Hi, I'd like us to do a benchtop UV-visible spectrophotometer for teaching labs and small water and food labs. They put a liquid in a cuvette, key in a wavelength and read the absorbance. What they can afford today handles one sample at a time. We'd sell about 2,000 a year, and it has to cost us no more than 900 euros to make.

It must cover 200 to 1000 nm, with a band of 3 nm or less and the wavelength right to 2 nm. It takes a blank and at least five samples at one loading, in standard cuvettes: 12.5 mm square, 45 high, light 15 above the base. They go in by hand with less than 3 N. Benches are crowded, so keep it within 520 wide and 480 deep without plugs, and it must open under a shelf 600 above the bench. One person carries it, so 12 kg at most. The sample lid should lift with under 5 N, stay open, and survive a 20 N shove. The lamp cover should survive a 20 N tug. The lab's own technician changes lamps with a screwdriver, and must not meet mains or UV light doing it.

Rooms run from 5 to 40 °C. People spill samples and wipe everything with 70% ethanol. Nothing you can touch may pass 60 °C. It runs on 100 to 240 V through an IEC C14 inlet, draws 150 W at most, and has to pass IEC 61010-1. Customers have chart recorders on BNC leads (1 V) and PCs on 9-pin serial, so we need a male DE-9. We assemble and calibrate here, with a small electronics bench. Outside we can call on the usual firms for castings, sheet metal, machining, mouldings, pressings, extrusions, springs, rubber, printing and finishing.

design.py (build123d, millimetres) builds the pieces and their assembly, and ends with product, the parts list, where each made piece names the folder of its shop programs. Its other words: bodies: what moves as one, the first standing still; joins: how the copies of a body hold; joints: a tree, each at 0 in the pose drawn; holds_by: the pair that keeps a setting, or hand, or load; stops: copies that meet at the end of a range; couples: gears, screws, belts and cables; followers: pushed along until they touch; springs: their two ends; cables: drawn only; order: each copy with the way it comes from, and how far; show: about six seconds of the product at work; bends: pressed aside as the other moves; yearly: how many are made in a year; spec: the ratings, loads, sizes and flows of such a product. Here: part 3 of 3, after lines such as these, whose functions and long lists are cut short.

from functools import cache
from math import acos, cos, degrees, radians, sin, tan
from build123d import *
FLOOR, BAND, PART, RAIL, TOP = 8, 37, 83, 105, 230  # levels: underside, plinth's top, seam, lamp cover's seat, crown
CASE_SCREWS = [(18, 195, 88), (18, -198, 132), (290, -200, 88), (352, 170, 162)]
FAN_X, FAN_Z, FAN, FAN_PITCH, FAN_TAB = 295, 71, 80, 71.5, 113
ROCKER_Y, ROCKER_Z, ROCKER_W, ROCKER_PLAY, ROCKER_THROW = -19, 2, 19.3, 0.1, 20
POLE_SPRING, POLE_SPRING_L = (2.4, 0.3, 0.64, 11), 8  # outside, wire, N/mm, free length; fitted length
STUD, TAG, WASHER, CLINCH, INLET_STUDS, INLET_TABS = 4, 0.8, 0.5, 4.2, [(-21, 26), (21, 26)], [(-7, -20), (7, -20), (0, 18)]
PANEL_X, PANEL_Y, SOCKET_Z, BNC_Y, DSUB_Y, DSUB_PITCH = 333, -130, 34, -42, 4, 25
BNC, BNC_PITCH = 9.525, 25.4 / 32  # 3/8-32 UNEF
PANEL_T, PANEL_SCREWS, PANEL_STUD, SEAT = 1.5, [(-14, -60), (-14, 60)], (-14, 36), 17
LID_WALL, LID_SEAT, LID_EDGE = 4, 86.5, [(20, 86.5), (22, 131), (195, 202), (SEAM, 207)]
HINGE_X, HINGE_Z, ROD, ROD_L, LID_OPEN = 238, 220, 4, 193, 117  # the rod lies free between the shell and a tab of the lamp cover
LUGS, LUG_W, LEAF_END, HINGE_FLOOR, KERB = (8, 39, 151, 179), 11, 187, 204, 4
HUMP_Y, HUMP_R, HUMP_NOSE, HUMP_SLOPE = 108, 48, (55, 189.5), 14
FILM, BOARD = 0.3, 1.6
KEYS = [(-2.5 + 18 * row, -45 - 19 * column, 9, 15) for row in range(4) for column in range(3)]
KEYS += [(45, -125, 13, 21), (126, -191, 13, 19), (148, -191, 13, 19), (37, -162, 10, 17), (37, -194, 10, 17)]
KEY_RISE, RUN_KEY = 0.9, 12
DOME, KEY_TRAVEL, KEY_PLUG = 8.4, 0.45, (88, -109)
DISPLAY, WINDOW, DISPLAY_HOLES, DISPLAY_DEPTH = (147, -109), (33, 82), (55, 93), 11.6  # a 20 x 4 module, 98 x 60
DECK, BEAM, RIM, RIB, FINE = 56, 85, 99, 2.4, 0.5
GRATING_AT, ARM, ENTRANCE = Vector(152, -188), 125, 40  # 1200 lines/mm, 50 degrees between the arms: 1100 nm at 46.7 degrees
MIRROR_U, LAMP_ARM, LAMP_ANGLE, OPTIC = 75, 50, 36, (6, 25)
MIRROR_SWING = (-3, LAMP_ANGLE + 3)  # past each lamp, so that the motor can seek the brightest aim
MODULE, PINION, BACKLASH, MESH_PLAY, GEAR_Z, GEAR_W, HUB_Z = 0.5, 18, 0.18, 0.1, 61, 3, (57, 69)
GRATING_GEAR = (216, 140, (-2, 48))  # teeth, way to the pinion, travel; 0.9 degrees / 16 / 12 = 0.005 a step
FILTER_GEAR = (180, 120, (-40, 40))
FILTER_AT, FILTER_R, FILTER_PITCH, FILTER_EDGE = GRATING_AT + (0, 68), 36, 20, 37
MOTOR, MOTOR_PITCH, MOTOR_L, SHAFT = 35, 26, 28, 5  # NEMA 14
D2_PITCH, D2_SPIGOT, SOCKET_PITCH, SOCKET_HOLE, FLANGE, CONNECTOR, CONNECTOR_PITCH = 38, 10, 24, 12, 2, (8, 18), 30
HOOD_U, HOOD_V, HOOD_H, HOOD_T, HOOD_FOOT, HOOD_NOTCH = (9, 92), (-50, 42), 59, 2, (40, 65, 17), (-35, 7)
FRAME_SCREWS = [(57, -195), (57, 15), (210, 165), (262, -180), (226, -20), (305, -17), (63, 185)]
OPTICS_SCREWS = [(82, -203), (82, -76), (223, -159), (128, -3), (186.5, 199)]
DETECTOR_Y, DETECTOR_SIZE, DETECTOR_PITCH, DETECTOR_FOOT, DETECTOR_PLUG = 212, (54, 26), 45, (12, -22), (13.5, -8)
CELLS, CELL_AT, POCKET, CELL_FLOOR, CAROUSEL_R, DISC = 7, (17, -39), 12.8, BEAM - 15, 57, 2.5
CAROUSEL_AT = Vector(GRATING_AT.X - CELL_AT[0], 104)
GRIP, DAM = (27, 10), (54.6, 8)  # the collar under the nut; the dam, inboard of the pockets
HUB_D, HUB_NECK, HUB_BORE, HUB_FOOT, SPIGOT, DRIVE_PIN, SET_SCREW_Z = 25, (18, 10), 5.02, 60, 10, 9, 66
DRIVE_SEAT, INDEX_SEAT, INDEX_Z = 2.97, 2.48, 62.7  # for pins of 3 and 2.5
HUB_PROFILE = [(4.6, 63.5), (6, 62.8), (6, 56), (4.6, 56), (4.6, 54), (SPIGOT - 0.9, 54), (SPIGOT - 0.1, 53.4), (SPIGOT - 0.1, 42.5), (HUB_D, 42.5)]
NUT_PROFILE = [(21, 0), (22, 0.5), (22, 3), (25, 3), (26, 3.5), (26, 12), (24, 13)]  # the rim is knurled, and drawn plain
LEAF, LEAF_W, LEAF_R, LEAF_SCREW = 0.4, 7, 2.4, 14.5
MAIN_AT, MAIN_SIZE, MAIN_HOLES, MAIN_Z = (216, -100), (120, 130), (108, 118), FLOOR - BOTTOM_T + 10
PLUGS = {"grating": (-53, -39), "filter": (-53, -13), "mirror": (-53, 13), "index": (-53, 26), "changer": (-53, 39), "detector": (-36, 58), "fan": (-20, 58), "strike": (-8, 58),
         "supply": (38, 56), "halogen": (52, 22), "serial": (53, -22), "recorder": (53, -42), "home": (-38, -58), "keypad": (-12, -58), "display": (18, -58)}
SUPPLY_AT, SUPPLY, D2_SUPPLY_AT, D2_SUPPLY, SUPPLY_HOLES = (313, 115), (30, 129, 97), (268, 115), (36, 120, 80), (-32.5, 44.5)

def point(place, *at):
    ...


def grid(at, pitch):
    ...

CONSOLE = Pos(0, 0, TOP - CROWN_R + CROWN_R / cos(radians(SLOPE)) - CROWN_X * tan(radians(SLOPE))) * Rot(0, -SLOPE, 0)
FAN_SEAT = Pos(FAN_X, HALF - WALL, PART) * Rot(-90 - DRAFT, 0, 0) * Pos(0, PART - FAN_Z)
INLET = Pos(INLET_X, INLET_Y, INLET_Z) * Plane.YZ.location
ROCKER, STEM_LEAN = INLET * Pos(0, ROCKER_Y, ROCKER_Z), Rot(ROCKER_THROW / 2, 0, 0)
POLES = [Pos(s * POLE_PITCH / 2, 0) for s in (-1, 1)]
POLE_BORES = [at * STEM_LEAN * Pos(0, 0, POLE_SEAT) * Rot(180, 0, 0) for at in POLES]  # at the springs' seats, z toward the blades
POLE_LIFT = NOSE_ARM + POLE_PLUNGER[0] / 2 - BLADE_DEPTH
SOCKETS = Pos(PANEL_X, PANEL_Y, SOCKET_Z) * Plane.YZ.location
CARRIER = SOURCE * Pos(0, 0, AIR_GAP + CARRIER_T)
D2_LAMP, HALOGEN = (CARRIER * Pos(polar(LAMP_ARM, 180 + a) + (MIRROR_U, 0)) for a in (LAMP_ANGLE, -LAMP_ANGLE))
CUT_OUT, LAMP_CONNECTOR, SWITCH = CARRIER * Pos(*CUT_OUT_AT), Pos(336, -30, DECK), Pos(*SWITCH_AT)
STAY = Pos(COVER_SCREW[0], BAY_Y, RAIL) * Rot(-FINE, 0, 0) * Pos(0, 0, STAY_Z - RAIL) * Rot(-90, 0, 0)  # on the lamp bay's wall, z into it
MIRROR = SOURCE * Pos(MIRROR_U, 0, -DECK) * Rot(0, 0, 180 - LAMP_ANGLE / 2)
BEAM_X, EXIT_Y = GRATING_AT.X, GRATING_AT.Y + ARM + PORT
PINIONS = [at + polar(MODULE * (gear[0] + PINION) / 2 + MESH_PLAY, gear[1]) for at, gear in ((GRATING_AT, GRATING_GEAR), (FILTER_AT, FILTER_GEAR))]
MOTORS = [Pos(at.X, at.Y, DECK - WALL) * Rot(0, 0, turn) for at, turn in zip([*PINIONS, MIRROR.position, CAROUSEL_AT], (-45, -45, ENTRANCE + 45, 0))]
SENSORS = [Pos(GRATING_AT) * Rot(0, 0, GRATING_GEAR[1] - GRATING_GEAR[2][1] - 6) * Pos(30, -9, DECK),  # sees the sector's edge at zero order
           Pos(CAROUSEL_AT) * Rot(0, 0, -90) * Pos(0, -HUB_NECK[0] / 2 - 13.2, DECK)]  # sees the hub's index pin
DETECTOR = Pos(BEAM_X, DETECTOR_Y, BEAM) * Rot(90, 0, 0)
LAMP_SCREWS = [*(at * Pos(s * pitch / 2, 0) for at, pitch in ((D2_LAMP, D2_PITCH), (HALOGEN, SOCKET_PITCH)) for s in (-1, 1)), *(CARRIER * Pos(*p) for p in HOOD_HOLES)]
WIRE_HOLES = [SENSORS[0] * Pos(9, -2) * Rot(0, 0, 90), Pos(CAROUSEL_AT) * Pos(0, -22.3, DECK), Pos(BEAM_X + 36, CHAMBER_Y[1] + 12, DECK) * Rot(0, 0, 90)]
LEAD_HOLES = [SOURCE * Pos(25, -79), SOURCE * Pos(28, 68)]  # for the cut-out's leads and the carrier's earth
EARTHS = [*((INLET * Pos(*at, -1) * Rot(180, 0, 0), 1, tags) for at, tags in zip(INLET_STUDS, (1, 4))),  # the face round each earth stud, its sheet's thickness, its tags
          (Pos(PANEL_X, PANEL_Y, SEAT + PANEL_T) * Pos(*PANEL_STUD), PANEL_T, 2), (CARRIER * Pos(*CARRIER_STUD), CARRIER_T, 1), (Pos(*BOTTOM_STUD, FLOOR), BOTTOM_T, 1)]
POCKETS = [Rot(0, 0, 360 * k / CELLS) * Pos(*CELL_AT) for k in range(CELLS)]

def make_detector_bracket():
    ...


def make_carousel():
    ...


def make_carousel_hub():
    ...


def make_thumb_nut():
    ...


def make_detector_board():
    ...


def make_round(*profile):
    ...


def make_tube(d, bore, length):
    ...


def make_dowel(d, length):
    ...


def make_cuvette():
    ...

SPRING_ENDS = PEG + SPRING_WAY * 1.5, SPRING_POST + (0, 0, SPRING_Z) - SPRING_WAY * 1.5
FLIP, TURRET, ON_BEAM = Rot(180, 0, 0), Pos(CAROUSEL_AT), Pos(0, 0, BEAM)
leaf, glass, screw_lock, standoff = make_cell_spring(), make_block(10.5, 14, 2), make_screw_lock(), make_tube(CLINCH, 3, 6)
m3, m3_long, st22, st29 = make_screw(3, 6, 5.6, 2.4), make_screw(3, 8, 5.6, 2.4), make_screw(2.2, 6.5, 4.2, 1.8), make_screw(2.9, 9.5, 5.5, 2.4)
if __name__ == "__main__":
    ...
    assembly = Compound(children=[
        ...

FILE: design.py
        *[at * Pos(0, 0, FLANGE) * m3 for at in LAMP_SCREWS],  # Lamp screw

        Pos(BEAM_X, DETECTOR_Y, DECK) * Rot(0, 0, 90) * make_detector_bracket(),  # Detector bracket-1
        *[DETECTOR * Pos(s * DETECTOR_PITCH / 2, 0) * standoff for s in (-1, 1)],  # Detector standoff
        DETECTOR * Pos(0, 0, 6) * make_detector_board(),  # Detector board-1
        DETECTOR * Pos(0, 0, 6 + BOARD) * make_tube(14, 0, 5),
        *[DETECTOR * Pos(s * DETECTOR_PITCH / 2, 0, 6 + BOARD) * m3 for s in (-1, 1)],  # Detector screw
        TURRET * Pos(0, 0, HUB_FOOT) * make_carousel_hub(),  # Carousel hub-1
        TURRET * Pos(8, 0, SET_SCREW_Z) * Rot(0, 90, 0) * make_round((0, -6), (2.3, -6), (3, -5.6), (3, 0), (0, 0)),  # Set screw-1
        TURRET * Pos(-DRIVE_PIN, 0, RAIL - 8.3) * make_dowel(3, 16),  # Drive pin-1
        TURRET * Pos(0, 4.9, INDEX_Z) * Rot(-90, 0, 0) * make_dowel(2.5, 10),  # Index pin-1
        TURRET * make_carousel(),  # Carousel-1
        *[TURRET * at * Pos(0, 0, RAIL) * leaf for at in POCKETS],  # Cell spring
        *[TURRET * at * Pos(LEAF_SCREW, 0, RAIL + LEAF) * st22 for at in POCKETS],  # Spring screw
        TURRET * Pos(0, 0, RAIL + GRIP[1]) * make_thumb_nut(),  # Thumb nut-1
        TURRET * POCKETS[0] * Pos((12.5 - POCKET) / 2, 0, CELL_FLOOR) * make_cuvette(),  # Cuvette-1
    ])


def made(name, material, finish, **more):
    return {name: {"folder": name.lower().replace(" ", "_"), "material": material, "finish": finish, **more}}


def unit(name, finish, material, grams, **more):
    return {"bought": name, "finish": finish, "material": material, "grams": grams, **more}


def thread(male, d, pitch, at, z0, z1):
    return {"male": male, "d": d, "pitch": pitch, "from": [*at, z0], "to": [*at, z1]}


def copies(name, last, first=1):
    return [f"{name}-{k}" for k in range(first, last + 1)]


def motor(k):
    return [f"Stepper-{k}", f"Stepper shaft-{k}"]


def mounted(k):
    return [f"Optic mount-{k}", *(c for name in ("Mount insert", "Mount washer", "Tilt screw") for c in copies(name, 3 * k, 3 * k - 2))]


def put(names, way=(0, 0, 1), travel=150):
    return {"put": [names] if isinstance(names, str) else names, "from": list(way), "travel": travel}


def earthed(k):
    """The steps that clinch an earth stud, and fit its tags, spring washer and nut."""
    (at, _, tags), before = EARTHS[k - 1], sum(earth[2] for earth in EARTHS[:k - 1])
    stack = [*copies("Earth tag", before + tags, before + 1), f"Earth washer-{k}", f"Earth nut-{k}"]
    return [put(f"Earth stud-{k}", facing(at, -1), 15), *(put(name, facing(at), 15) for name in stack)]


def from_tag(stud, tag, angle):
    return [point(EARTHS[stud - 1][0] * Rot(0, 0, angle), r, 0, z) for r, z in ((4, (tag - 0.5) * TAG), (11, 7))]


def from_cut_out(side):
    return [point(CUT_OUT, 5 * side, 0, 20), point(CUT_OUT, 5 * side, -6, 30), *(point(LEAD_HOLES[0], 2 * side, 0, z) for z in (20, 0, -12))]


def facing(place, sign=1):
    return tuple(Plane(place).z_dir * sign)


def upright(name, at, on="frame", **more):
    return {"name": name, "type": "hinge", "on": on, "moves": name, "at": [at.X, at.Y, GEAR_Z], "axis": [0, 0, 1], **more}


def act(name, joint, grip, at, by, curve, hold="Base-1"):
    return {"act": name, "joint": joint, "from": curve[0][0], "to": curve[-1][0], "grip": grip, "at": at, "hold": hold, "by": by, "curve": curve, "source": "worked"}


def cable(d, colour, *points):
    at = [Vector(p) for p in points]
    ways = [(b - a).normalized() for a, b in zip(at, at[1:])]
    return {"d": d, "finish": colour if " " in colour else f"{colour} plastic", "through": [["frame", p, (a + b).normalized()] for p, a, b in zip(at, ways[:1] + ways, ways + ways[-1:])]}


def lead(plug, d, colour, *points, pin=0):
    """A cable that rises from a plug of the main board."""
    x, y = MAIN_AT[0] + PLUGS[plug][0] + pin, MAIN_AT[1] + PLUGS[plug][1]
    return cable(d, colour, (x, y, MAIN_Z + BOARD), (x, y, 38), *points)


CASE, BLACK, UP, DOWN, BACK, FORE = "#dcdad0 plastic", "black plastic", (0, 0, 1), (0, 0, -1), (1, 0, 0), (-1, 0, 0)
STEPPER, FAN_UNIT = "stepper motor NEMA 14, 0.9 degree, 12 V 0.4 A", "fan 80 x 25, 12 V 1.5 W"
INLET_UNIT = f"IEC C14 mains inlet with two fuses T3.15A and double-pole rocker switch, 250 V, 5 N, each pole sprung at {POLE_SPRING[2]} N/mm, free length {POLE_SPRING[3]}"
POLE_SPRINGS, PLUNGERS, BLADES = (copies(name, len(POLES)) for name in ("Rocker spring", "Rocker plunger", "Contact blade"))
POLE_JOINTS, CLICKS = ["live plunger", "neutral plunger"], [list(pair) for pair in zip(PLUNGERS, BLADES)]
SUPPLY_THREADS = [thread(False, 3, 0.5, (0, y), 0, 6) for y in SUPPLY_HOLES]
TERMINALS, D2_TERMINALS = (Pos(at[0], at[1] - size[1] / 2) for at, size in ((SUPPLY_AT, SUPPLY), (D2_SUPPLY_AT, D2_SUPPLY)))
FILTERS = [f"{colour} filter-1" for colour in ("Violet", "Blue", "Yellow", "Red")]
DOMES, CROWNS, KEY_JOINTS = copies("Snap dome", len(KEYS)), copies("Dome crown", len(KEYS)), [f"key {k + 1}" for k in range(len(KEYS))]
OPEN, NUT_OFF, LIFT = {"lid": LID_OPEN}, 360 * 9, 50
STAY_NUTS, CARRIER_NUTS = [*copies("Clinch nut", 4, 3), "Cover nut-1"], copies("Clinch nut", 11, 5)
PLATES = [*copies("Slit", 2), *copies("Lens plate", 3), "Detector lens plate-1"]
LID_GRIP, LID_FORCE = (-29.3, HUMP_Y, LID_SEAT), [[0, 1.7], [16, 1.8], [60, 1.3], [106, 0], [LID_OPEN, -0.35]]
CELL_GRIP, CELL_RUB = (*tuple(CAROUSEL_AT + CELL_AT)[:2], CELL_FLOOR + 41), [["Cell spring-1", "Cuvette-1"]]

product = {
    "name": "Benchtop UV-Vis spectrophotometer",
    "yearly": 2000,
    "pieces": {
        **made("Base", "ABS V0", CASE), **made("Top shell", "ABS V0", CASE), **made("Lamp cover", "PC-ABS V0", CASE),
        **made("Sample lid", "ABS V0", CASE, inside="#2c2e40 paint"), **made("Front blank", "ABS V0", CASE), **made("Side blank", "ABS V0", CASE),
        **made("Hinge rod", "stainless spring steel 301", "stainless steel"),
        **made("Keypad membrane", "PET", "#c9cbd0 plastic", flexible=True), **made("Display pane", "PC", "clear"),
        **made("Keypad board", "FR4", "green plastic"), **made("Main board", "FR4", "green plastic"), **made("Detector board", "FR4", "green plastic"),
        **made("Inlet plate", "galvanised steel DX51D", "zinc steel"), **made("Connector plate", "aluminium 5052-H32", "aluminium"),
        **made("Lamp house", "aluminium 5052-H32", "black anodised aluminium"), **made("Detector bracket", "aluminium 5052-H32", "aluminium"),
        **made("Lens plate", "aluminium 5052-H32", "black anodised aluminium"), **made("Slit", "stainless steel 304", "blackened steel"),
        **made("Detector lens plate", "aluminium 5052-H32", "black anodised aluminium"), **made("Optic mount", "aluminium 5052-H32", "black anodised aluminium"),
        **made("Lamp carrier", "aluminium 5052-H32", "aluminium"), **made("Cover bracket", "aluminium 5052-H32", "aluminium"),
        **made("Bottom plate", "galvanised steel DX51D", "zinc steel"),
        **made("Optical frame", "PBT-GF30", BLACK), **made("Optics lid", "PBT-GF30", BLACK), **made("Detector lid", "PBT-GF30", BLACK),
        **made("Chamber gasket", "foam", "black foam"),
        **made("Grating sector", "PBT-GF30", BLACK), **made("Filter sector", "PBT-GF30", BLACK), **made("Mirror holder", "PBT-GF30", BLACK),
        **made("Pinion", "brass C360", "brass"), **made("Pivot pin", "stainless steel 303", "stainless steel"),
        **made("Backlash spring", "stainless steel 304", "stainless steel"),
        **made("Carousel", "acetal (POM)", BLACK), **made("Cell spring", "stainless spring steel 301", "stainless steel", flexible=True),
        **made("Carousel hub", "aluminium 6061-T6", "black anodised aluminium", threads=[
            thread(True, 6, 1, (0, 0), HUB_PROFILE[0][1], HUB_PROFILE[2][1]),
            {"male": False, "d": 3, "pitch": 0.5, "from": [HUB_NECK[0] / 2, 0, SET_SCREW_Z - HUB_FOOT], "to": [2.5, 0, SET_SCREW_Z - HUB_FOOT]}]),
        **made("Thumb nut", "stainless steel 303", "stainless steel", threads=[thread(False, 6, 1, (0, 0), 0, NUT_PROFILE[-1][1])]),
        "Stepper": unit(STEPPER, "blackened steel", "steel", 130, threads=[thread(False, 3, 0.5, at, 0, -4.5) for at in grid((0, 0), (MOTOR_PITCH, MOTOR_PITCH))]),
        "Stepper shaft": unit(STEPPER, "steel", "steel", 6),
        "Fan": unit(FAN_UNIT, BLACK, "PBT", 55), "Fan rotor": unit(FAN_UNIT, BLACK, "PBT", 25),
        "Mains inlet": unit(INLET_UNIT, BLACK, "PA6", 45), "Mains rocker": unit(INLET_UNIT, BLACK, "PA6", 2),
        "Rocker plunger": unit(INLET_UNIT, "white plastic", "PA6", 0.05), "Contact blade": unit(INLET_UNIT, "silver", "brass", 0.16),
        "Rocker spring": unit(INLET_UNIT, "steel", "spring steel", 0.06),
        "Power supply": unit("enclosed power supply 100-240 V to 12 V 8.5 A", "aluminium", "aluminium", 450, threads=SUPPLY_THREADS),
        "Deuterium supply": unit("enclosed deuterium power supply, 12 V in, 300 mA out, with heater and trigger", "aluminium", "aluminium", 400, threads=SUPPLY_THREADS),
        **{name: unit("snap dome key switch 8.4, 2.5 N", "stainless steel", "stainless steel", grams) for name, grams in (("Snap dome", 0.03), ("Dome crown", 0.01))},
        "Display": unit("LCD module 20 x 4, 5 V", "#8f978a plastic", "glass", 70),
        "Recorder socket": unit("BNC panel socket", "nickel", "brass", 10, threads=[thread(True, BNC, BNC_PITCH, (0, 0), 0, -8)]),
        **{name: unit("serrated panel nut 3/8-32", "nickel", "brass", 1.7, threads=[thread(False, BNC, BNC_PITCH, (0, 0), 0, 3)]) for name in ("Socket nut", "Switch nut")},
        "Cover switch": unit("plunger door switch, normally open, 10 A, bush 3/8-32", BLACK, "PA6", 12, threads=[thread(True, BNC, BNC_PITCH, (0, 0), 0, 8)]),
        "Thermal cut-out": unit("bimetal thermal cut-out, opens at 105 C, 10 A, stud M3", BLACK, "bakelite", 6, threads=[thread(True, 3, 0.5, (0, 0), 0, -5)]),
        **{name: unit("latching panel connector with plug, 3 poles, 600 V", "white plastic", "PA6", 4) for name in ("Lamp connector", "Lamp plug")},
        "Serial socket": unit("D-sub DE-9 male panel connector", "nickel", "steel", 8, threads=[thread(False, 3, 0.5, (s * DSUB_PITCH / 2, 0), -1, -5) for s in (-1, 1)]),
        "Screw lock": unit("D-sub screw lock M3", "nickel", "brass", 1, threads=[thread(True, 3, 0.5, (0, 0), 0, -5)]),
        "Earth tag": unit("ring terminal M4", "tin", "copper", 0.25),
        "Deuterium lamp": unit("deuterium lamp 30 W on a prealigned flange", "clear", "glass", 60),
        "Halogen lamp": unit("halogen lamp G4 12 V 20 W", "clear", "glass", 2),
        "Lamp socket": unit("ceramic lamp holder G4 with spring clips", "white ceramic", "ceramic", 8),
        "Grating": unit("aberration-corrected concave holographic grating 25 x 25, 1200 lines/mm, R136, for arms of 125 at 50 degrees", "chrome", "glass", 10),
        "Source mirror": unit("concave mirror 25 x 25, R60, UV aluminium", "chrome", "glass", 10),
        "Lens": unit("plano-convex lens 12.7, f 40, fused silica", "clear", "glass", 1),
        "Detector lens": unit("plano-convex lens 20, f 30, fused silica", "clear", "glass", 3),
        "Window": unit("optical window 15 x 1, fused silica", "clear", "glass", 0.4),
        "Violet filter": unit("optical band filter 300-390 nm", "#402060 plastic", "glass", 1),
        "Blue filter": unit("optical band filter 350-550 nm", "#2860b0 plastic", "glass", 1),
        "Yellow filter": unit("optical long-pass filter 475 nm", "#e0c020 plastic", "glass", 1),
        "Red filter": unit("optical long-pass filter 665 nm", "#a01818 plastic", "glass", 1),
        "Photodiode": unit("UV silicon photodiode 5.8 x 5.8, TO-8, quartz window", "nickel", "steel", 3),
        "Home sensor": unit("slotted optical sensor 5 V", BLACK, "PC", 2),
        "Grommet": unit("split oval rubber grommet for a cable of 4, hole 11 x 6.4, panel 3", "black rubber", "rubber EPDM", 0.5),
        "Cuvette": unit("quartz cuvette 12.5 x 12.5 x 45", "clear", "quartz glass", 6, prop=True),
        "Cover screw": {"bought": "ISO7045 M6x10", "finish": "blackened steel"},
        **{name: {"bought": size} for size, names in {
            "TAPPING 3.5x13": ["Case screw", "Frame screw"], "TAPPING 2.9x9.5": ["Blank screw", "Bottom screw", "Optics screw", "Deck screw", "Display screw", "Plate screw"],
            "ISO7045 M3x8": ["Motor screw", "Bracket screw"], "DIN137 M3": ["Motor washer", "Mount washer"], "DIN137 M4": ["Earth washer"], "ISO2338 2.5x10": ["Index pin"],
            "TAPPING 2.2x6.5": ["Spring screw"], "TAPPING 4.8x13": ["Fan screw"],
            "ISO7045 M3x6": ["Supply screw", "Detector screw", "Board screw", "Lamp screw", "Tilt screw"], "ISO10642 M3x8": ["Inlet screw"], "ISO4026 M3x6": ["Set screw"],
            "CLINCH M3": ["Clinch nut"], "CLINCH M6": ["Cover nut"], "INSERT M3x4": ["Mount insert"], "STUD M4x10": ["Earth stud"], "ISO4032 M4": ["Earth nut"],
            "STANDOFF M3x10": ["Board standoff"], "STANDOFF M3x6": ["Detector standoff"], "ISO2338 3x16": ["Drive pin"], "FOOT 17x8": ["Rubber foot"]}.items() for name in names},
    },
    "bodies": {
        "frame": ["Base-1"],
        "lid": ["Sample lid-1"],
        "wavelength drive": ["Stepper shaft-1", "Pinion-1"], "grating": ["Grating sector-1", "Grating-1", *mounted(1)],
        "filter drive": ["Stepper shaft-2", "Pinion-2"], "filters": ["Filter sector-1", *FILTERS],
        "mirror": ["Stepper shaft-3", "Mirror holder-1", "Source mirror-1", *mounted(2)],
        "cell changer": ["Stepper shaft-4", "Carousel hub-1", "Set screw-1", "Drive pin-1", "Index pin-1"],
        "carousel": ["Carousel-1", *copies("Cell spring", CELLS), *copies("Spring screw", CELLS)],
        "thumb nut": ["Thumb nut-1"], "cuvette": ["Cuvette-1"], "fan": ["Fan rotor-1"], "rocker": ["Mains rocker-1"],
        **{name: [copy] for name, copy in zip(KEY_JOINTS + POLE_JOINTS, CROWNS + PLUNGERS)},
    },
    "joins": [
        ["Rubber foot-1", "Base-1", "glue"], ["Side blank-1", "Top shell-1", "rests"],  # the blank stands in a groove, under the lid
        ["Keypad board-1", "Top shell-1", "glue"], ["Keypad membrane-1", "Keypad board-1", "glue"], ["Chamber gasket-1", "Top shell-1", "glue"],
        ["Display pane-1", "Keypad membrane-1", "glue"],
        *([c, "Keypad board-1", "glue"] for c in DOMES),  # a sheet of adhesive tape holds the domes on their pads
        *([c, "Inlet plate-1", "press"] for c in copies("Earth stud", 2) + copies("Clinch nut", 2)),  # studs, nuts and standoffs are clinched, and drawn with plain shanks
        ["Earth stud-3", "Connector plate-1", "press"], *([c, "Lamp carrier-1", "press"] for c in ["Earth stud-4", *CARRIER_NUTS]),
        *([c, "Bottom plate-1", "press"] for c in ["Earth stud-5", *copies("Board standoff", 4)]), *([c, "Cover bracket-1", "press"] for c in STAY_NUTS),
        *([c, "Detector bracket-1", "press"] for c in copies("Detector standoff", 2)),
        *([c, seat, "press"] for c, seat in zip(copies("Mount insert", 6), 3 * ["Grating sector-1"] + 3 * ["Mirror holder-1"])),
        *([c, "Optical frame-1", "press"] for c in copies("Pivot pin", 2)),  # their shanks are knurled, and drawn plain
        *([f"Pinion-{k}", f"Stepper shaft-{k}", "glue"] for k in (1, 2)), ["Mirror holder-1", "Stepper shaft-3", "glue"],  # the shafts' flats carry the torque
        *([c, "Optical frame-1", "glue"] for c in PLATES),
        ["Lens-1", "Lens plate-1", "glue"], ["Window-1", "Lens plate-2", "glue"], ["Detector lens-1", "Detector lens plate-1", "glue"],
        *([c, "Filter sector-1", "glue"] for c in FILTERS),
        ["Grating-1", "Optic mount-1", "glue"], ["Source mirror-1", "Optic mount-2", "glue"],
        ["Halogen lamp-1", "Lamp socket-1", "press"],  # the socket's spring clips hold the pins, and the lamp pulls out by hand
        ["Photodiode-1", "Detector board-1", "solder"], *([c, "Carousel hub-1", "press"] for c in ("Drive pin-1", "Index pin-1")),
    ],
    "joints": [
        # The lid's weight keeps it shut, and past centre on its stop
        {"name": "lid", "type": "hinge", "on": "frame", "moves": "lid", "at": [HINGE_X, LUGS[0], HINGE_Z], "axis": [0, 1, 0], "range": [0, LID_OPEN]},
        # Grating and mirror are held by half current; filters and changer rest on their motors' detents during a reading
        upright("grating", GRATING_AT, range=GRATING_GEAR[2]),
        upright("wavelength drive", PINIONS[0], range=[-a * GRATING_GEAR[0] / PINION for a in GRATING_GEAR[2][::-1]], holds_by=motor(1)),
        upright("filters", FILTER_AT, range=FILTER_GEAR[2]),
        upright("filter drive", PINIONS[1], range=[-a * FILTER_GEAR[0] / PINION for a in FILTER_GEAR[2][::-1]], holds_by=motor(2)),
        upright("mirror", MIRROR.position, range=MIRROR_SWING, holds_by=motor(3)),
        upright("cell changer", CAROUSEL_AT, holds_by=motor(4)),
        upright("thumb nut", CAROUSEL_AT, "cell changer", type="screw", pitch=1, range=[0, NUT_OFF], comes_out=True, after=OPEN),
        upright("carousel", CAROUSEL_AT, "cell changer", type="slide", range=[0, LIFT], comes_out=True, holds_by="hand", after={**OPEN, "thumb nut": NUT_OFF}),
        upright("cuvette", CAROUSEL_AT + CELL_AT, "carousel", type="slide", range=[0, LIFT], loose=True, after=OPEN),
        {"name": "fan", "type": "hinge", "on": "frame", "moves": "fan", "at": FAN_SEAT.position, "axis": facing(FAN_SEAT)},
        {"name": "rocker", "type": "hinge", "on": "frame", "moves": "rocker", "at": ROCKER.position, "axis": [0, -1, 0], "range": [0, ROCKER_THROW], "holds_by": CLICKS[0]},
        *({"name": name, "type": "slide", "on": "rocker", "moves": name, "at": point(ROCKER * at, 0, 0, POLE_SPRING_L), "axis": facing(ROCKER * at, -1), "range": [0, POLE_LIFT]}
          for name, at in zip(POLE_JOINTS, POLE_BORES)),
        *({"name": name, "type": "slide", "on": "frame", "moves": name, "at": point(CONSOLE, *key[:2]), "axis": facing(CONSOLE, -1), "range": [0, KEY_TRAVEL]}
          for name, key in zip(KEY_JOINTS, KEYS)),
    ],
    "stops": [
        *({"joint": "lid", "at": a, "between": ["Sample lid-1", "Top shell-1"]} for a in (0, LID_OPEN)),
        *({"joint": joint, "at": a, "between": [copy, "Optical frame-1"]} for joint, copy, ends in (
            ("grating", "Grating sector-1", GRATING_GEAR[2]), ("filters", "Filter sector-1", FILTER_GEAR[2]), ("mirror", "Mirror holder-1", MIRROR_SWING)) for a in ends),
        *({"joint": "rocker", "at": a, "between": ["Mains rocker-1", "Mains inlet-1"]} for a in (0, ROCKER_THROW)),
    ],
    "couples": [
        {"follows": "grating", "drive": "wavelength drive", "ratio": -PINION / GRATING_GEAR[0], "between": ["Grating sector-1", "Pinion-1"]},
        {"follows": "filters", "drive": "filter drive", "ratio": -PINION / FILTER_GEAR[0], "between": ["Filter sector-1", "Pinion-2"]},
    ],
    "bends": CELL_RUB,
    "followers": [{"joint": name, "between": pair, "toward": -1} for name, pair in zip(POLE_JOINTS, CLICKS)],
    "springs": [
        {"copy": "Backlash spring-1", "from": ["grating", SPRING_ENDS[0]], "to": ["frame", SPRING_ENDS[1]]},
        *({"copy": copy, "from": ["rocker", (ROCKER * at).position], "to": [name, point(ROCKER * at, 0, 0, POLE_SPRING_L)]} for copy, name, at in zip(POLE_SPRINGS, POLE_JOINTS, POLE_BORES)),
    ],
    "cables": [
        # Single cores, with insulated crimps at their ends; each earth wire has its own tag, and the mains earth has the first stud to itself
        *(cable(2.5, colour, point(INLET, *tab, -40), point(INLET, *tab, -52), point(TERMINALS, x, -12, z), point(TERMINALS, x, 0, z))
          for colour, tab, x, z in (("brown", INLET_TABS[0], -6, 76), ("blue", INLET_TABS[1], 6, 66))),
        cable(2.5, "green", point(INLET, *INLET_TABS[2], -40), (325, 13, 108), (335, 8, 122), (358, 5, 124), *from_tag(1, 1, -60)[::-1]),
        cable(2.5, "green", *from_tag(2, 1, -90), (335, 36, 116), point(TERMINALS, 0, -12, 90), point(TERMINALS, 0, 0, 88)),
        cable(2.5, "green", *from_tag(2, 2, -120), (335, 27, 122), (285, 30, 100), point(D2_TERMINALS, 0, -12, 74), point(D2_TERMINALS, 0, 0, 74)),
        cable(2.5, "green", *from_tag(2, 3, 90), (350, 33, 62), (336, 24, 44), (328, 0, 27), (328, -52, 23), (327, -78, 24), *from_tag(3, 1, 90)[::-1]),
        cable(2.5, "green", *from_tag(2, 4, 70), (345, 37, 70), (325, 26, 47), (250, 5, 46), (240, -35, 42), *(point(LEAD_HOLES[1], 0, 0, z) for z in (-9, 8)), *from_tag(4, 1, 90)[::-1]),
        cable(2.5, "green", *from_tag(3, 2, 180), (300, -150, 26), (288, -150, 22), *from_tag(5, 1, -90)[::-1]),
        # The deuterium supply's 12 V pass the cover switch and the cut-out; a core of the strike lead takes them on to enable the halogen lamp
        cable(2.5, "red", point(TERMINALS, 0, 0, 50), point(TERMINALS, 0, -14, 50), (282, -5, 41), (282, -150, 41), (312, -184, 50), *(point(SWITCH, -8, 0, z) for z in (-34, -24))),
        cable(2.5, "red PTFE", *from_cut_out(1), (322, -180, 48), (332, -190, 62), *(point(SWITCH, 8, 0, z) for z in (-34, -24))),
        cable(2.5, "red PTFE", *from_cut_out(-1), (279, -125, 38), (279, -5, 38), point(D2_TERMINALS, 8, -14, 50), point(D2_TERMINALS, 8, 0, 50)),
        cable(2.5, "black", point(TERMINALS, 0, 0, 44), point(TERMINALS, 0, -12, 44), point(D2_TERMINALS, 8, -14, 44), point(D2_TERMINALS, 8, 0, 44)),
        lead("supply", 4, "red", (270, 0, 32), point(TERMINALS, 0, -15, 30), point(TERMINALS, 0, 0, 30)),
        lead("strike", 2.5, "grey", (208, 0, 30), point(D2_TERMINALS, -8, -15, 28), point(D2_TERMINALS, -8, 0, 28)),
        cable(4, "white PTFE", point(D2_TERMINALS, 0, 0, 38), point(D2_TERMINALS, 0, -20, 38), (322, 5, 36), *(point(LAMP_CONNECTOR, 0, 0, z) for z in (-20, -10))),
        cable(4, "white PTFE", point(LAMP_CONNECTOR, 0, 0, 22), point(LAMP_CONNECTOR, 4, -10, 32),
              *(point(CARRIER, u, HOOD_NOTCH[0], z) for u, z in ((103, 9), (95, 3.5), (86, 3.5), (62, 5))), point(D2_LAMP * Rot(0, 0, -30), 15, 0, 6)),
        lead("halogen", 3.5, "white PTFE", point(HALOGEN, 0, 0, -14), point(HALOGEN, 0, 0, 0)),
        *(lead("fan", 1.4, colour, (215 + s, 30, 26), (222 + s, 120, 26), (226 + s, 190, 30), *(point(FAN_SEAT, x - FAN / 2, 20, -18 - s) for x in (-10, 0)), pin=s)
          for colour, s in (("red", -1), ("black", 1))),
        lead("grating", 4, "grey", point(MOTORS[0], 0, MOTOR / 2 + 10, -20), point(MOTORS[0], 0, MOTOR / 2, -20)),
        lead("filter", 4, "grey", point(MOTORS[1], MOTOR / 2 + 8, 0, -18), point(MOTORS[1], MOTOR / 2, 0, -18)),
        lead("mirror", 4, "grey", (220, -80, 43), (270, -78, 38), point(MOTORS[2], 0, MOTOR / 2 + 8, -20), point(MOTORS[2], 0, MOTOR / 2, -20)),
        lead("changer", 4, "grey", (150, 0, 36), point(MOTORS[3], 0, -MOTOR / 2 - 12, -20), point(MOTORS[3], 0, -MOTOR / 2, -20)),
        lead("home", 4, "grey", point(WIRE_HOLES[0], 0, 0, -14), point(WIRE_HOLES[0], 0, 0, 6), point(SENSORS[0], 3.5, 5, 10)),
        lead("index", 4, "grey", (160, -10, 30), (130, 60, 40), point(WIRE_HOLES[1], 0, 0, -12), point(WIRE_HOLES[1], 0, 0, 6), point(WIRE_HOLES[1], -15, 7, 9), point(SENSORS[1], 3.5, 5, 10)),
        lead("detector", 4, "black", (185, 60, 38), (186, 165, 38), point(WIRE_HOLES[2], 0, 0, -12), point(WIRE_HOLES[2], 0, 0, 10), point(DETECTOR, *DETECTOR_PLUG, 16), point(DETECTOR, *DETECTOR_PLUG, 6 + BOARD)),
        # Loops in front of the optics let the shell be lifted and unplugged
        lead("keypad", 4, "grey", (150, -126, 42), (110, -118, 42), (42, -120, 42), (5, -175, 65), (42, -115, 110), point(CONSOLE, *KEY_PLUG, -22), point(CONSOLE, *KEY_PLUG, -FILM - BOARD)),
        lead("display", 4, "grey", (150, -112, 36), (110, -110, 38), (40, -104, 40), (10, -30, 60), (42, -102, 105),
             *(point(CONSOLE, DISPLAY[0] - DISPLAY_HOLES[0] / 2, DISPLAY[1], -DISPLAY_DEPTH - z) for z in (30, 8))),
        lead("recorder", 2.5, "black", point(SOCKETS, BNC_Y, 0, -25), point(SOCKETS, BNC_Y, 0, -12)),
        lead("serial", 4, "grey", point(SOCKETS, DSUB_Y, 0, -25), point(SOCKETS, DSUB_Y, 0, -9 - PANEL_T)),
    ],
    "order": [
        {"put": ["Base-1"]}, put(["Rubber foot-1", "Front blank-1"], DOWN, 50), put("Blank screw-1", DOWN, 30),
        put(["Fan-1", "Fan rotor-1"]), put(copies("Fan screw", 2), facing(FAN_SEAT), 30),
        {"group": "sockets", "steps": [
            {"put": ["Connector plate-1"]}, *earthed(3), put("Recorder socket-1", BACK, 30), put(["Socket nut-1", "Serial socket-1"], FORE, 50), put(copies("Screw lock", 2), BACK, 30)]},
        {"put": ["@sockets"], "path": [[-8, 0, 0], [0, 22, 0], [-14, 0, 0], [0, 0, 180]]}, put(copies("Plate screw", 2)),
        put(["Power supply-1", "Deuterium supply-1"], UP, 180), put(copies("Supply screw", 4), DOWN, 30),
        {"group": "optics", "steps": [
            {"put": ["Optical frame-1"]},
            *(put(motor(k), DOWN, 50) for k in range(1, 5)), put(copies("Motor washer", 8)), put(copies("Motor screw", 8)),
            {"group": "sector", "steps": [{"put": ["Grating sector-1"]}, put(copies("Mount insert", 3))]},
            {"group": "holder", "steps": [{"put": ["Mirror holder-1"]}, put(copies("Mount insert", 6, 4))]},
            put(copies("Pinion", 2)), put("@holder"), put("@sector"), put("Filter sector-1"), put(copies("Pivot pin", 2)), put("Backlash spring-1"),
            {"put": ["Home sensor-1"], "path": [[8, 0, 0], [0, 0, 60]]}, put("Home sensor-2"), put(copies("Deck screw", 2)), put(copies("Grommet", 3)),
            *({"group": name, "steps": [{"put": [f"Optic mount-{k}"]}, put(optic)]} for k, name, optic in ((1, "grating", "Grating-1"), (2, "mirror", "Source mirror-1"))),
            put(copies("Mount washer", 6)), put("@grating"), put("@mirror"), put(copies("Tilt screw", 6)), put(FILTERS + PLATES),
            {"group": "carrier", "steps": [{"put": ["Lamp carrier-1"]}, put(CARRIER_NUTS, DOWN, 20), *earthed(4), put("Thermal cut-out-1")]},
            put("@carrier"), put(["Lamp connector-1", "Lamp plug-1"]), put(copies("Deck screw", 4, 3) + copies("Deck screw", 10, 7)),
            put(["Deuterium lamp-1", "Lamp socket-1"]), put(copies("Lamp screw", 4)), put("Halogen lamp-1"),
            {"group": "detector", "steps": [
                {"put": ["Detector bracket-1"]}, put(copies("Detector standoff", 2), facing(DETECTOR, -1), 20),
                *(put(names, facing(DETECTOR), 40) for names in ("Detector board-1", "Photodiode-1", copies("Detector screw", 2)))]},
            put("@detector"), put(copies("Deck screw", 6, 5)), put(["Lens-1", "Detector lens-1", "Window-1"]),
            # The set screw is tightened on the shaft's flat, with thread lock, once the hub is on
            {"group": "hub", "steps": [{"put": ["Carousel hub-1"]}, put("Drive pin-1"), put("Index pin-1", (0, 1, 0), 20), put("Set screw-1", BACK, 20)]}, put("@hub")]},
        put("@optics", UP, 180), put(copies("Frame screw", len(FRAME_SCREWS)), DOWN, 80),
        {"group": "bottom", "steps": [{"put": ["Bottom plate-1"]}, put(copies("Board standoff", 4), DOWN, 20), *earthed(5), put("Main board-1"), put(copies("Board screw", 4))]},
        put("@bottom", DOWN, 60), put(copies("Bottom screw", 4), DOWN, 30),
        # With the halogen lamp lit, mirror and grating are set for the most signal, and their screws are sealed; then the rooms are closed
        put(["Optics lid-1", "Detector lid-1", "Lamp house-1"]), put(copies("Optics screw", len(OPTICS_SCREWS)) + copies("Lamp screw", 6, 5)),
        {"group": "inlet", "steps": [
            {"put": ["Inlet plate-1"]}, put(copies("Clinch nut", 2), FORE, 20), *earthed(1), *earthed(2),
            put(["Mains inlet-1", "Mains rocker-1", *POLE_SPRINGS, *PLUNGERS, *BLADES], BACK, 60), put(copies("Inlet screw", 2), BACK, 20)]},
        put("@inlet"),
        {"group": "top", "steps": [
            {"put": ["Top shell-1"]}, put("Chamber gasket-1", DOWN), put("Display-1", DOWN), put(copies("Display screw", 4), facing(CONSOLE, -1), 15),
            {"group": "bracket", "steps": [{"put": ["Cover bracket-1"]}, put(STAY_NUTS[:2], facing(STAY, -1), 10), put("Cover nut-1", DOWN, 20)]},
            put("@bracket", facing(STAY, -1), 250), put(copies("Bracket screw", 2), facing(STAY), 20), put("Cover switch-1", DOWN, 60), put("Switch nut-1"),
            put("Keypad board-1"), *(put(list(pair)) for pair in zip(DOMES, CROWNS)),
            {"group": "overlay", "steps": [{"put": ["Keypad membrane-1"]}, put("Display pane-1", DOWN, 20)]}, put("@overlay"), put("Side blank-1")]},
        put("@top", UP, 180), put(copies("Case screw", len(CASE_SCREWS)), DOWN, 200),
        {"group": "carousel", "steps": [{"put": ["Carousel-1"]}, put(copies("Cell spring", CELLS)), put(copies("Spring screw", CELLS))]},
        put("@carousel", UP, 180), put("Thumb nut-1"), put("Cuvette-1", UP, 180),
        put("Sample lid-1", UP, 160), {"put": ["Hinge rod-1"], "path": [[0, -200, 0], [0, 0, 40]]},
        put("Lamp cover-1", UP, 160), put("Cover screw-1"),
    ],
    "show": [
        {"move": {"lid": LID_OPEN}, "seconds": 1.2}, {"move": {"cuvette": LIFT}, "seconds": 0.6}, {"move": {"cuvette": 0}, "seconds": 0.6},
        {"move": {"cell changer": 360}, "seconds": 1.5}, {"move": {"lid": 0}, "seconds": 1.2},
        {"move": {KEY_JOINTS[RUN_KEY]: KEY_TRAVEL}, "seconds": 0.1}, {"move": {KEY_JOINTS[RUN_KEY]: 0}, "seconds": 0.1}, {"light": True, "seconds": 0.2},
        {"move": {"wavelength drive": -560, "filter drive": 400, "mirror": LAMP_ANGLE, "fan": 1440}, "seconds": 1.2},
    ],
    "spec": {
        "volts": 230, "watts": 100, "mates": [["Carousel-1", "cuvette holder"], ["Cuvette-1", "cuvette"]],
        "wetted": ["Cuvette-1"], "meets": ["water", "ethanol"], "range_c": [5, 40],
        "acts": [
            act("switch on", "rocker", "Mains rocker-1", point(INLET, 0, ROCKER_Y + 5, 7.5), POLE_SPRINGS + CLICKS,
                [[0, 5], [8.5, 3.8], [10, 1.2], [11.5, -1.1], [19.5, -1.9], [ROCKER_THROW, 5]]),
            act("raise the lid", "lid", "Sample lid-1", LID_GRIP, [], LID_FORCE),
            act("cuvette in", "cuvette", "Cuvette-1", CELL_GRIP, CELL_RUB, [[LIFT, 0], [25, 0], [20, 1.6], [17, 1.4], [0, 1.4]]),
            act("lower the lid", "lid", "Sample lid-1", point(CONSOLE, -20, HUMP_Y), [], [[a, -force] for a, force in LID_FORCE[::-1]]),
            # The finger presses the embossed film, which flexes onto the dome
            act("key press", KEY_JOINTS[RUN_KEY], CROWNS[RUN_KEY], point(CONSOLE, *KEYS[RUN_KEY][:2], KEY_RISE - FILM), ["snap action of the bought dome"],
                [[0, 0], [0.22, 2.5], [0.4, 1.2], [KEY_TRAVEL, 3]]),
            act("cuvette out", "cuvette", "Cuvette-1", CELL_GRIP, CELL_RUB, [[0, 1.7], [17, 1.5], [25, 0.06], [LIFT, 0.06]]),
            act("undo the thumb nut", "thumb nut", "Thumb nut-1", (*tuple(CAROUSEL_AT + (13, 0))[:2], RAIL + GRIP[1] + 8), [["Thumb nut-1", "Carousel-1"]], [[0, 300], [20, 3], [NUT_OFF, 3]], "Carousel-1"),
            act("lift the carousel out", "carousel", "Carousel-1", (*tuple(CAROUSEL_AT - (GRIP[0] / 2, 0))[:2], RAIL + GRIP[1] / 2), [], [[0, 0.9], [LIFT, 0.9]]),
        ],
    },
}
